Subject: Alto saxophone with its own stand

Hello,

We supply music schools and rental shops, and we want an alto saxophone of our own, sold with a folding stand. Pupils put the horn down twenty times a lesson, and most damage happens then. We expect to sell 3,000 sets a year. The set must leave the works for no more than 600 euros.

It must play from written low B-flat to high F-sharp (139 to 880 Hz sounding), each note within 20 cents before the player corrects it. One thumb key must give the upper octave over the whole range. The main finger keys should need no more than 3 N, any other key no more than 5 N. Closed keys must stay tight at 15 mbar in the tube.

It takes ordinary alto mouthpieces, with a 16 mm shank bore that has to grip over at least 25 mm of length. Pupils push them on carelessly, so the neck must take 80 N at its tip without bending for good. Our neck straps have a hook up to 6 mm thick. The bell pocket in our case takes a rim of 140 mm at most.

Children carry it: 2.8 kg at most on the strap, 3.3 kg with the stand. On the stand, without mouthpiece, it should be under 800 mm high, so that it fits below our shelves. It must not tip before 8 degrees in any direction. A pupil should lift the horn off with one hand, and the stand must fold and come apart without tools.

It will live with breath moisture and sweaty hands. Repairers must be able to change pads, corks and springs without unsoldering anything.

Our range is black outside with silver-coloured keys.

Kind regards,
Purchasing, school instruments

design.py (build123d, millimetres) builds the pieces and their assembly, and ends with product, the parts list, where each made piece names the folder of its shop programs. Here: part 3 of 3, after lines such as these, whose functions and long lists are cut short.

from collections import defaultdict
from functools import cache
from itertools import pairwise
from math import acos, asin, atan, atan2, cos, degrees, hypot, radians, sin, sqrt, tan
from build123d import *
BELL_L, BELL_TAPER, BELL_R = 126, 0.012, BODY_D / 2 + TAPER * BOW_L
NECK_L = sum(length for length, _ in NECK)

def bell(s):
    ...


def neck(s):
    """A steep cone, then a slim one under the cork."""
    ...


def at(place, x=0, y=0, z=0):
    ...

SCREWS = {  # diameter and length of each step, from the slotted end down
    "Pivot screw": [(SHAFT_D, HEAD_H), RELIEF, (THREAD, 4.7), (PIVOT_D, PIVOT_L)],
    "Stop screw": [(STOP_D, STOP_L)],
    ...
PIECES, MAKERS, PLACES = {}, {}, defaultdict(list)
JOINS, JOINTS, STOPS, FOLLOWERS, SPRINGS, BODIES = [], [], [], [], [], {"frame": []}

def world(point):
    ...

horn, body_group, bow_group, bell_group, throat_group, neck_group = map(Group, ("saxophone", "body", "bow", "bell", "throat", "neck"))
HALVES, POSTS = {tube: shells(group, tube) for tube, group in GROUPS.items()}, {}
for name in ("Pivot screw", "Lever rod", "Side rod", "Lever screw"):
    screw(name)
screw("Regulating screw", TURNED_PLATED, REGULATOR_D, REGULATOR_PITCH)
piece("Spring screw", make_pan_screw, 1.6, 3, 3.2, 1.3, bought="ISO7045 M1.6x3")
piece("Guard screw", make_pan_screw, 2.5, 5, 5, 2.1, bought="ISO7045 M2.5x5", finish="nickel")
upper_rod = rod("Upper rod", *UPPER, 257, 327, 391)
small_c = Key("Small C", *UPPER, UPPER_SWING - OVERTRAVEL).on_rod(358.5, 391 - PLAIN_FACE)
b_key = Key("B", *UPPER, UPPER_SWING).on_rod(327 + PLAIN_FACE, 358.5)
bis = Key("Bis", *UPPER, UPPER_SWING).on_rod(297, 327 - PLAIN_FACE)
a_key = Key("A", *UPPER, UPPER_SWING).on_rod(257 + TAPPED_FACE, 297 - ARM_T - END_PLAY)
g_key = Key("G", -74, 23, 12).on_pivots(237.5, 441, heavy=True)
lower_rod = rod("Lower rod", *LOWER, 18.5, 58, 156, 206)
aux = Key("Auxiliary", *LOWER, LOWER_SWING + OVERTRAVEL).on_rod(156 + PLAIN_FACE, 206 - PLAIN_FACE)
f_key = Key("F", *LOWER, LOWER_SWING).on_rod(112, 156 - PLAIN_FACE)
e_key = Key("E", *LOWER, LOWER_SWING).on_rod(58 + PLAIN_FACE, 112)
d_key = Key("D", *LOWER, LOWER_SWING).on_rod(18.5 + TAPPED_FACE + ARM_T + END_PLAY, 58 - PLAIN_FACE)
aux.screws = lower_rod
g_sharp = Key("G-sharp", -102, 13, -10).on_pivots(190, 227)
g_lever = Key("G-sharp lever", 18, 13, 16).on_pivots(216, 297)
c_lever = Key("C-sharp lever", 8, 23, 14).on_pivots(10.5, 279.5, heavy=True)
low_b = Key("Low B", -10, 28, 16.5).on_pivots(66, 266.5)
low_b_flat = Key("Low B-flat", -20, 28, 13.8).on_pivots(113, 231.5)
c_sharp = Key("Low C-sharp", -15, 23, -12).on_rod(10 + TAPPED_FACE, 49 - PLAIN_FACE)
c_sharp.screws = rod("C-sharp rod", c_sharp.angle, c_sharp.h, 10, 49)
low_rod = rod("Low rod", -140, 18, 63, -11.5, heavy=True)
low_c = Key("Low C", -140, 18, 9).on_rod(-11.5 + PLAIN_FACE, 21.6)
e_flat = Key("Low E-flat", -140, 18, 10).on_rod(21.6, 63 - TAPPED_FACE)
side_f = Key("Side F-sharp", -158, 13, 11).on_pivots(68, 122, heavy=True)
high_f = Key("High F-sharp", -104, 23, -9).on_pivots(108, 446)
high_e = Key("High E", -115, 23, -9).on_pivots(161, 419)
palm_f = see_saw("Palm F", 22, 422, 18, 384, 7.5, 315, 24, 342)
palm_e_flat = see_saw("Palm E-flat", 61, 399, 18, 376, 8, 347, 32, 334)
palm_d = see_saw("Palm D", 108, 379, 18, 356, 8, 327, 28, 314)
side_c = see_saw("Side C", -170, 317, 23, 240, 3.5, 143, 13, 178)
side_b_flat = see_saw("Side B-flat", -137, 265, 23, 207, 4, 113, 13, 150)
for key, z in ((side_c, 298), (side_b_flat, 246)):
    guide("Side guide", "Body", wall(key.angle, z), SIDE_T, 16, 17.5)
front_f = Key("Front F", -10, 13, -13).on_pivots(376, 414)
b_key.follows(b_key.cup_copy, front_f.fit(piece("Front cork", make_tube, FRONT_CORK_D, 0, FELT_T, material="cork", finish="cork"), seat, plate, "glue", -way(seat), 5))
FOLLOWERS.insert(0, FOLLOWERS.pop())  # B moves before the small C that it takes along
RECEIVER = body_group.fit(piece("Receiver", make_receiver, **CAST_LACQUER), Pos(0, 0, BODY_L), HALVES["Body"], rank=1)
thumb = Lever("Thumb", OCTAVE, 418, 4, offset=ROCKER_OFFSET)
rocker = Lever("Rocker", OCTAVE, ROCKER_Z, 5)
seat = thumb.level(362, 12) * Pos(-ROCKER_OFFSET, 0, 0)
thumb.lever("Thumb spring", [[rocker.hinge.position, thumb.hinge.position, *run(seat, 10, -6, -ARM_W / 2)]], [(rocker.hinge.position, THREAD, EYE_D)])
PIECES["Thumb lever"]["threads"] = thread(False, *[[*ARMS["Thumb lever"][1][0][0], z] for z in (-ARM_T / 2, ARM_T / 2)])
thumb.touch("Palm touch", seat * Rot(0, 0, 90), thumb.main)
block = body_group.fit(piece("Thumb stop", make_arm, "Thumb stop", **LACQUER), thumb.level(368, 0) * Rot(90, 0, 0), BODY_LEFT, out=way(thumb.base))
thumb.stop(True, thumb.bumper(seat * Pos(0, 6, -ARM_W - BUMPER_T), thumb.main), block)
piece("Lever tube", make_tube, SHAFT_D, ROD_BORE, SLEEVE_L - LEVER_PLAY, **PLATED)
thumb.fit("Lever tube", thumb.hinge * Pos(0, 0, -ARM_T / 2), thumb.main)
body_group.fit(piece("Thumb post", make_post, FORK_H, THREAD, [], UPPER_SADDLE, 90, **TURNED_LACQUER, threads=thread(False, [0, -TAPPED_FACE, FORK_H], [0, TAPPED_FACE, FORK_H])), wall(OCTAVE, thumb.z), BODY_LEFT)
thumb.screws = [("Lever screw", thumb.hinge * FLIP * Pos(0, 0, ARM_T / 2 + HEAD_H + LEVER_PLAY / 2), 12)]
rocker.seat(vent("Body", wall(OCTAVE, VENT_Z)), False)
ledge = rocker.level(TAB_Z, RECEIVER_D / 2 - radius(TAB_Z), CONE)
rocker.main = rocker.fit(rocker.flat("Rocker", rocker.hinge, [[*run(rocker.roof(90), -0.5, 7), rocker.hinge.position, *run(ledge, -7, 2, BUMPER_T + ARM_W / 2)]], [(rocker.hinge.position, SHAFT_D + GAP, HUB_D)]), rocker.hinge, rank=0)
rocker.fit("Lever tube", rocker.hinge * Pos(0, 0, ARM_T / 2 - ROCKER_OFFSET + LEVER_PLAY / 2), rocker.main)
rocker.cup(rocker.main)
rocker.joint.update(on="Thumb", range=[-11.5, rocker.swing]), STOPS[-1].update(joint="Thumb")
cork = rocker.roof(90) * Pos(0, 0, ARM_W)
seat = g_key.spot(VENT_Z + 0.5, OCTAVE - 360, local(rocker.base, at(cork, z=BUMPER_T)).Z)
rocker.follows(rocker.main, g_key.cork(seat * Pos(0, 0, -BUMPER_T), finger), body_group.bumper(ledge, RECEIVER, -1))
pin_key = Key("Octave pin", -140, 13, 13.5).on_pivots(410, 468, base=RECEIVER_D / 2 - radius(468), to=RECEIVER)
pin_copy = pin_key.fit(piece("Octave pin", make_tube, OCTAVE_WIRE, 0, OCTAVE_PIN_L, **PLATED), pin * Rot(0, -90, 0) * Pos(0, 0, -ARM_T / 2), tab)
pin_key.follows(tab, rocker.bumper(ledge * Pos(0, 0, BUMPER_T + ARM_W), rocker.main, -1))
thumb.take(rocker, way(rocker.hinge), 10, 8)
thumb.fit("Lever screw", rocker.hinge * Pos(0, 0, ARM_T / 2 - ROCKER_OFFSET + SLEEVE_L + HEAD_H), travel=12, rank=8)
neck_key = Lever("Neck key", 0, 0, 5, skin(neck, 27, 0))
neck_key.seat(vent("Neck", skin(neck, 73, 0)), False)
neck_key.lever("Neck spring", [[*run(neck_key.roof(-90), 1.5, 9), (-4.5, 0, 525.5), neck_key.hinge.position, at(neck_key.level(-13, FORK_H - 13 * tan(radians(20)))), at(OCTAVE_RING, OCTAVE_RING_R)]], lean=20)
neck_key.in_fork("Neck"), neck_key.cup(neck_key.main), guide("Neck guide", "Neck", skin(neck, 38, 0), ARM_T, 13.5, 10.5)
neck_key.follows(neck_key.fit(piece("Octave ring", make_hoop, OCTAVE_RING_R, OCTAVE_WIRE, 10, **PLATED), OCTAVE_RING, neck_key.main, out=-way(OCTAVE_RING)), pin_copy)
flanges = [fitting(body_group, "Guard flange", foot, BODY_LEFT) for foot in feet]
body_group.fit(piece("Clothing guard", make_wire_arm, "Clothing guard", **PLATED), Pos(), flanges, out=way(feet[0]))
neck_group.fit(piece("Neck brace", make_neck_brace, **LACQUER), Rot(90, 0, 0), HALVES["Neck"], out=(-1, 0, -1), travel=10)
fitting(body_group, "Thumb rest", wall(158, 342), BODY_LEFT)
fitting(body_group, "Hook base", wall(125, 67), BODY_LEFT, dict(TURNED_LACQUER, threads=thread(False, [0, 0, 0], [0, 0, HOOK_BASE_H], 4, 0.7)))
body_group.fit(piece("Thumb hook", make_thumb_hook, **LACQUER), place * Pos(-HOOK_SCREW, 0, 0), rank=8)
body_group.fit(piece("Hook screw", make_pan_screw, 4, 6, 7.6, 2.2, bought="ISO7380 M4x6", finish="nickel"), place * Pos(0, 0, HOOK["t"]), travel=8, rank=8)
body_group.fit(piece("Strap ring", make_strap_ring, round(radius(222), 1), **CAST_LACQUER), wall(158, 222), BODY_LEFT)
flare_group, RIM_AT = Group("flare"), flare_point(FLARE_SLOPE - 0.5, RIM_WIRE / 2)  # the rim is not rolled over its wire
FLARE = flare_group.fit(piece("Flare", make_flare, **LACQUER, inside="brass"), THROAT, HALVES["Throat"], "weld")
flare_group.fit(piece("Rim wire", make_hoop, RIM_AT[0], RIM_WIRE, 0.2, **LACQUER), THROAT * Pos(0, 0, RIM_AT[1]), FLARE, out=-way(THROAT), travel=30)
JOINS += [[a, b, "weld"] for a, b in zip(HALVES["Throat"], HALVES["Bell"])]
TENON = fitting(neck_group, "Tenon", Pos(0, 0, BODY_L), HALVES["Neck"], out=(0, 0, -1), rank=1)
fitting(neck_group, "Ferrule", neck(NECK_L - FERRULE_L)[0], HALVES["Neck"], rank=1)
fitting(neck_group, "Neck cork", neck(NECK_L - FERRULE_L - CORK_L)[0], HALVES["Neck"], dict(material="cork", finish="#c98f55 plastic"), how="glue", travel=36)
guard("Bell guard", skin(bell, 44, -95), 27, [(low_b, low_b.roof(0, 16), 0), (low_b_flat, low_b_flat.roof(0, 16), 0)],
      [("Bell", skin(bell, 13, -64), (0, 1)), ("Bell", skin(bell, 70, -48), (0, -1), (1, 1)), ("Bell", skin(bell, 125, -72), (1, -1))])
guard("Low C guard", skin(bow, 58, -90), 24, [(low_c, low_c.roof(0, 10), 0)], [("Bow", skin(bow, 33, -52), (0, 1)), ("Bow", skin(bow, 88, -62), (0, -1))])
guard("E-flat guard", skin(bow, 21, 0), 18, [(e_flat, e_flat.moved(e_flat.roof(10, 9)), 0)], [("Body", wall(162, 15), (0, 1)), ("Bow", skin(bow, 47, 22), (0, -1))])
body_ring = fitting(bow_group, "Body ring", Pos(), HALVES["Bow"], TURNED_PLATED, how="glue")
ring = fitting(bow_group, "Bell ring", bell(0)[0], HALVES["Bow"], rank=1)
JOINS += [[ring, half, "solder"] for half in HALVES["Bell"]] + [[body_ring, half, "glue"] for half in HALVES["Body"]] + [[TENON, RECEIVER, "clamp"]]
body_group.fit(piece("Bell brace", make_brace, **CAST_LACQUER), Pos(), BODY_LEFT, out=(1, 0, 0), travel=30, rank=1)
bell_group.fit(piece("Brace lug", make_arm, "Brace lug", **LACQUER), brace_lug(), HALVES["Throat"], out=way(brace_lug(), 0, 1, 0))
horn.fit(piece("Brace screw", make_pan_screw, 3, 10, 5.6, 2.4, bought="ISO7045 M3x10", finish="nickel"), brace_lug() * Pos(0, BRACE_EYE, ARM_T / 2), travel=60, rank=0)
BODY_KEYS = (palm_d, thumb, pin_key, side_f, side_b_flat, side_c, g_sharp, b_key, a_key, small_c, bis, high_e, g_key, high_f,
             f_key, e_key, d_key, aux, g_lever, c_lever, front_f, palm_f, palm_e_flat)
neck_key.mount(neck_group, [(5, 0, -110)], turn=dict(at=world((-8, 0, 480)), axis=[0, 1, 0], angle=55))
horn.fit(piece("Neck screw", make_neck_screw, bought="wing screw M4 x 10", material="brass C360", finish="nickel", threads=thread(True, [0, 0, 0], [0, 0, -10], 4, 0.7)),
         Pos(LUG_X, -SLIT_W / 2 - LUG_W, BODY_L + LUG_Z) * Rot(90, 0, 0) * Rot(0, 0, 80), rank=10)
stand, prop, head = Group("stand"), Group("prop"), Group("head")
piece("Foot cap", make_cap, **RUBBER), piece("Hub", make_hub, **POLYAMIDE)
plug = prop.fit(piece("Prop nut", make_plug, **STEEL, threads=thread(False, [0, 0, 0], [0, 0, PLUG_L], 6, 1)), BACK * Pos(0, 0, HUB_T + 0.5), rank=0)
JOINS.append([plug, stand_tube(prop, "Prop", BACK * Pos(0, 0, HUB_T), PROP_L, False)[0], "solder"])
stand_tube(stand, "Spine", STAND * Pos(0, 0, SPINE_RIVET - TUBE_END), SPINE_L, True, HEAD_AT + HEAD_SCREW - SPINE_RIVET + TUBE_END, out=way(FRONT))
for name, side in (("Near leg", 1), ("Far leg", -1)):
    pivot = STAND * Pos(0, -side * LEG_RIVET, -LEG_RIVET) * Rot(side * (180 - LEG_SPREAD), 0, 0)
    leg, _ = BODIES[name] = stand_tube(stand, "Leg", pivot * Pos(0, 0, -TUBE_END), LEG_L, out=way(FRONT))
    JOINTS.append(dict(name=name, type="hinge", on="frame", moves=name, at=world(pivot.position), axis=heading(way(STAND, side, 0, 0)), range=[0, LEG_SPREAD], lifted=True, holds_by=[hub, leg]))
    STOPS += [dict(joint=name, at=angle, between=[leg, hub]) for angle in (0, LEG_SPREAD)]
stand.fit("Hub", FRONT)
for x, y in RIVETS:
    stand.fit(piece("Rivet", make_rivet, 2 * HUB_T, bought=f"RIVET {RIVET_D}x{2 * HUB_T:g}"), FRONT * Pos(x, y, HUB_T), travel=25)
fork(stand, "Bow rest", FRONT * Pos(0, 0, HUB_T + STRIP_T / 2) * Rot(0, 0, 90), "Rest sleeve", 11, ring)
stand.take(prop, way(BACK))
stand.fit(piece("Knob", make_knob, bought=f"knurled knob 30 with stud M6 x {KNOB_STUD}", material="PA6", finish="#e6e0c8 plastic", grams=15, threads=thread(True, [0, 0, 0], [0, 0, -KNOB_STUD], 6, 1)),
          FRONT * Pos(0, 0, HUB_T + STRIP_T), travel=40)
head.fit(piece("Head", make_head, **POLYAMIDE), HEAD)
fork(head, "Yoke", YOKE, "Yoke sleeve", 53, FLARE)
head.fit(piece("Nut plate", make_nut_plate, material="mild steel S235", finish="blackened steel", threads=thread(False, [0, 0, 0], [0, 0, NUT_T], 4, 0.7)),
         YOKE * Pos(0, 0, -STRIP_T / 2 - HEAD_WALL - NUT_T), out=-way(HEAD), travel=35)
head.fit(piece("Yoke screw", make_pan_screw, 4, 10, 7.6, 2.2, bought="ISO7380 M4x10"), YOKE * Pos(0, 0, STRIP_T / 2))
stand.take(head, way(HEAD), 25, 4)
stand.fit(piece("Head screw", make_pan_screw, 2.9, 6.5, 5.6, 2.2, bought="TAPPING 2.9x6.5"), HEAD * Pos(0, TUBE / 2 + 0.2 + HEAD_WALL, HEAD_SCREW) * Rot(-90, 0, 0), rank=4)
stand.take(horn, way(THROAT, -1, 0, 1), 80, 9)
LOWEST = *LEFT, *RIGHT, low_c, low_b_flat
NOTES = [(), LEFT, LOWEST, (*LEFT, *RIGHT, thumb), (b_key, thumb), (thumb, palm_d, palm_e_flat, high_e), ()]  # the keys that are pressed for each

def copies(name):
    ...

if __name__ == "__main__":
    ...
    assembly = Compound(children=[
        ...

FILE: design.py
        *copies("Upper rod post 13"),  # Upper rod post 13
        *copies("Small C tube"),  # Small C tube
        *copies("B tube"),  # B tube
        *copies("Bis tube"),  # Bis tube
        *copies("A tube"),  # A tube
        *copies("Chimney 18x14"),  # Chimney 18x14
        *copies("B cup arm"),  # B cup arm
        *copies("Cup 23"),  # Cup 23
        *copies("Pad 23"),  # Pad 23
        *copies("Bumper"),  # Bumper
        *copies("Chimney 18x16"),  # Chimney 18x16
        *copies("A cup arm"),  # A cup arm
        *copies("Cup 27"),  # Cup 27
        *copies("Pad 27"),  # Pad 27
        *copies("Chimney 13x12"),  # Chimney 13x12
        *copies("Small C cup arm"),  # Small C cup arm
        *copies("Cup 18"),  # Cup 18
        *copies("Pad 18"),  # Pad 18
        *copies("Small C bar"),  # Small C bar
        *copies("Small C bar end"),  # Small C bar end
        *copies("Pearl holder 15"),  # Pearl holder 15
        *copies("Pearl 15"),  # Pearl 15
        *copies("Spring catch"),  # Spring catch
        *copies("G shaft"),  # G shaft
        *copies("Spring post 23"),  # Spring post 23
        *copies("Upper post 23"),  # Upper post 23
        *copies("Chimney 20x16"),  # Chimney 20x16
        *copies("G cup arm"),  # G cup arm
        *copies("Cup 30"),  # Cup 30
        *copies("Pad 30"),  # Pad 30
        *copies("G pearl arm"),  # G pearl arm
        *copies("G foot"),  # G foot
        *copies("Post 13"),  # Post 13
        *copies("Rod post 13"),  # Rod post 13
        *copies("Auxiliary tube"),  # Auxiliary tube
        *copies("F tube"),  # F tube
        *copies("E tube"),  # E tube
        *copies("D tube"),  # D tube
        *copies("Chimney 25x19"),  # Chimney 25x19
        *copies("F cup arm"),  # F cup arm
        *copies("Cup 34"),  # Cup 34
        *copies("Pad 34"),  # Pad 34
        *copies("Chimney 31x21"),  # Chimney 31x21
        *copies("E cup arm"),  # E cup arm
        *copies("Cup 40"),  # Cup 40
        *copies("Pad 40"),  # Pad 40
        *copies("D cup arm"),  # D cup arm
        *copies("Auxiliary cup arm"),  # Auxiliary cup arm
        *copies("Auxiliary bar"),  # Auxiliary bar
        *copies("Auxiliary bar end"),  # Auxiliary bar end
        *copies("G-sharp shaft"),  # G-sharp shaft
        *copies("G-sharp cup arm"),  # G-sharp cup arm
        *copies("Auxiliary bridge"),  # Auxiliary bridge
        *copies("Auxiliary screw bar"),  # Auxiliary screw bar
        *copies("Regulating screw"),  # Regulating screw
        *copies("Chimney 15x14"),  # Chimney 15x14
        *copies("Bis carrier"),  # Bis carrier
        *copies("Bis cup arm"),  # Bis cup arm
        *copies("Pearl holder 9"),  # Pearl holder 9
        *copies("Pearl 9"),  # Pearl 9

        *copies("Arm socket 3"),  # Arm socket 3
        *copies("A pearl arm"),  # A pearl arm
        *copies("G-sharp lever shaft"),  # G-sharp lever shaft
        *copies("C-sharp lever shaft"),  # C-sharp lever shaft
        *copies("Low B shaft"),  # Low B shaft
        *copies("Post 28"),  # Post 28
        *copies("Upper post 28"),  # Upper post 28
        *copies("Low B-flat shaft"),  # Low B-flat shaft
        *copies("G-sharp lever touch arm"),  # G-sharp lever touch arm
        *copies("Wide table touch"),  # Wide table touch
        *copies("G-sharp lever bar"),  # G-sharp lever bar
        *copies("C-sharp lever touch arm"),  # C-sharp lever touch arm
        *copies("Table touch"),  # Table touch
        *copies("Roller"),  # Roller
        *copies("Roller pin"),  # Roller pin
        *copies("Low B touch arm"),  # Low B touch arm
        *copies("Arm socket 4"),  # Arm socket 4
        *copies("Low B-flat touch arm"),  # Low B-flat touch arm
        *copies("Roller touch"),  # Roller touch
        *copies("Low B lug"),  # Low B lug
        *copies("Chimney 42x29"),  # Chimney 42x29
        *copies("Low B-flat cup arm"),  # Low B-flat cup arm
        *copies("Cup 47"),  # Cup 47
        *copies("Pad 47"),  # Pad 47
        *copies("Low B cup arm"),  # Low B cup arm
        *copies("G-sharp lever finger"),  # G-sharp lever finger
        *copies("Cork strip"),  # Cork strip
        *copies("Low C-sharp tube"),  # Low C-sharp tube
        *copies("Post 23"),  # Post 23
        *copies("Rod post 23"),  # Rod post 23
        *copies("Chimney 35x25"),  # Chimney 35x25
        *copies("Low C-sharp cup arm"),  # Low C-sharp cup arm
        *copies("Low C-sharp tail"),  # Low C-sharp tail
        *copies("C-sharp lever finger"),  # C-sharp lever finger
        *copies("Low B holding arm"),  # Low B holding arm
        *copies("Low B screw bar"),  # Low B screw bar
        *copies("Spring post 18"),  # Spring post 18
        *copies("Rod post 18"),  # Rod post 18
        *copies("Low C tube"),  # Low C tube
        *copies("Low E-flat tube"),  # Low E-flat tube
        *copies("Chimney 36x23"),  # Chimney 36x23
        *copies("Low C cup arm"),  # Low C cup arm
        *copies("Low E-flat cup arm"),  # Low E-flat cup arm
        *copies("Low C touch arm"),  # Low C touch arm
        *copies("Low E-flat touch arm"),  # Low E-flat touch arm
        *copies("Side F-sharp shaft"),  # Side F-sharp shaft
        *copies("Spring post 13"),  # Spring post 13
        *copies("Chimney 25x16"),  # Chimney 25x16
        *copies("Side F-sharp cup arm"),  # Side F-sharp cup arm
        *copies("Side F-sharp touch arm"),  # Side F-sharp touch arm
        *copies("High F-sharp shaft"),  # High F-sharp shaft
        *copies("Chimney 12x12"),  # Chimney 12x12
        *copies("High F-sharp cup arm"),  # High F-sharp cup arm
        *copies("High F-sharp touch arm"),  # High F-sharp touch arm
        *copies("Side touch"),  # Side touch
        *copies("High E shaft"),  # High E shaft
        *copies("High E cup arm"),  # High E cup arm
        *copies("High E touch arm"),  # High E touch arm
        *copies("High F-sharp foot"),  # High F-sharp foot

        *copies("High E foot"),  # High E foot
        *copies("Palm F lever"),  # Palm F lever
        *copies("Palm spring"),  # Palm spring
        *copies("Spring screw"),  # Spring screw
        *copies("Fork post"),  # Fork post
        *copies("Hinge tube 7"),  # Hinge tube 7
        *copies("Palm touch"),  # Palm touch
        *copies("Palm E-flat lever"),  # Palm E-flat lever
        *copies("Palm D lever"),  # Palm D lever
        *copies("Side C lever"),  # Side C lever
        *copies("Side spring"),  # Side spring
        *copies("Side fork post"),  # Side fork post
        *copies("Hinge tube 13"),  # Hinge tube 13
        *copies("Side B-flat lever"),  # Side B-flat lever
        *copies("Side guide"),  # Side guide
        *copies("Front F shaft"),  # Front F shaft
        *copies("Front F touch arm"),  # Front F touch arm
        *copies("Front cork"),  # Front cork
        *copies("Front F tail"),  # Front F tail
        *copies("Receiver"),  # Receiver
        *copies("Thumb lever"),  # Thumb lever
        *copies("Thumb spring"),  # Thumb spring
        *copies("Thumb stop"),  # Thumb stop
        *copies("Lever tube"),  # Lever tube
        *copies("Thumb post"),  # Thumb post
        *copies("Octave vent"),  # Octave vent
        *copies("Rocker"),  # Rocker
        *copies("Cup 11"),  # Cup 11
        *copies("Pad 11"),  # Pad 11
        *copies("G octave finger"),  # G octave finger
        *copies("Octave pin shaft"),  # Octave pin shaft
        *copies("Post 11"),  # Post 11
        *copies("Octave pin arm"),  # Octave pin arm
        *copies("Octave pin"),  # Octave pin
        *copies("Lever screw"),  # Lever screw
        *copies("Neck key lever"),  # Neck key lever
        *copies("Neck spring"),  # Neck spring
        *copies("Neck guide"),  # Neck guide
        *copies("Octave ring"),  # Octave ring
        *copies("Guard flange"),  # Guard flange
        *copies("Clothing guard"),  # Clothing guard
        *copies("Neck brace"),  # Neck brace
        *copies("Thumb rest"),  # Thumb rest
        *copies("Hook base"),  # Hook base
        *copies("Thumb hook"),  # Thumb hook
        *copies("Hook screw"),  # Hook screw
        *copies("Strap ring"),  # Strap ring
        *copies("Flare"),  # Flare
        *copies("Rim wire"),  # Rim wire
        *copies("Tenon"),  # Tenon
        *copies("Ferrule"),  # Ferrule
        *copies("Neck cork"),  # Neck cork
        *copies("Bell guard"),  # Bell guard
        *copies("Stop boss"),  # Stop boss
        *copies("Stop screw"),  # Stop screw
        *copies("Felt"),  # Felt
        *copies("Guard foot"),  # Guard foot
        *copies("Guard screw"),  # Guard screw
        *copies("Low C guard"),  # Low C guard
        *copies("E-flat guard"),  # E-flat guard
        *copies("Body ring"),  # Body ring
        *copies("Bell ring"),  # Bell ring
        *copies("Bell brace"),  # Bell brace
        *copies("Brace lug"),  # Brace lug
        *copies("Brace screw"),  # Brace screw
        *copies("Lever rod"),  # Lever rod
        *copies("Pivot screw"),  # Pivot screw
        *copies("Heavy needle spring"),  # Heavy needle spring
        *copies("Side rod"),  # Side rod
        *copies("Light needle spring"),  # Light needle spring
        *copies("Needle spring"),  # Needle spring
        *copies("Upper rod"),  # Upper rod
        *copies("Lower rod"),  # Lower rod
        *copies("C-sharp rod"),  # C-sharp rod
        *copies("Low C-sharp spring"),  # Low C-sharp spring
        *copies("Low rod"),  # Low rod
        *copies("Neck screw"),  # Neck screw
        *copies("Prop nut"),  # Prop nut
        *copies("Prop"),  # Prop
        *copies("Foot cap"),  # Foot cap
        *copies("Hub"),  # Hub
        *copies("Spine"),  # Spine
        *copies("Leg"),  # Leg
        *copies("Rivet"),  # Rivet
        *copies("Bow rest"),  # Bow rest
        *copies("Rest sleeve"),  # Rest sleeve
        *copies("Knob"),  # Knob
        *copies("Head"),  # Head
        *copies("Yoke"),  # Yoke
        *copies("Yoke sleeve"),  # Yoke sleeve
        *copies("Nut plate"),  # Nut plate
        *copies("Yoke screw"),  # Yoke screw
        *copies("Head screw"),  # Head screw
    ])
    product = {
        "name": "Alto saxophone on its stand", "yearly": 3000, "pieces": PIECES, "bodies": BODIES, "joins": JOINS, "joints": JOINTS, "stops": STOPS,
        "followers": FOLLOWERS, "springs": SPRINGS, "order": stand.order(),
        "show": [{"move": {key.name: key.swing if key in note else 0 for key in last + note}, "seconds": 1} for last, note in pairwise(NOTES)],
        "spec": {"size": [None, None, 695], "grams": 2900,
                 "work": [{"drive": "B", "by": "finger", "out": "Small C", "travel": small_c.swing}, {"drive": "F", "by": "finger", "out": "Auxiliary", "travel": -aux.swing}],
                 "flows": [{"of": "air", "bar": 0.015, "in": world(at(neck(NECK_L - 10)[0], y=1)), "out": world(at(bell(BELL_L)[0], y=1)), "bore": 11,
                            "open": {key.name: key.swing for key in LOWEST}}]},
    }
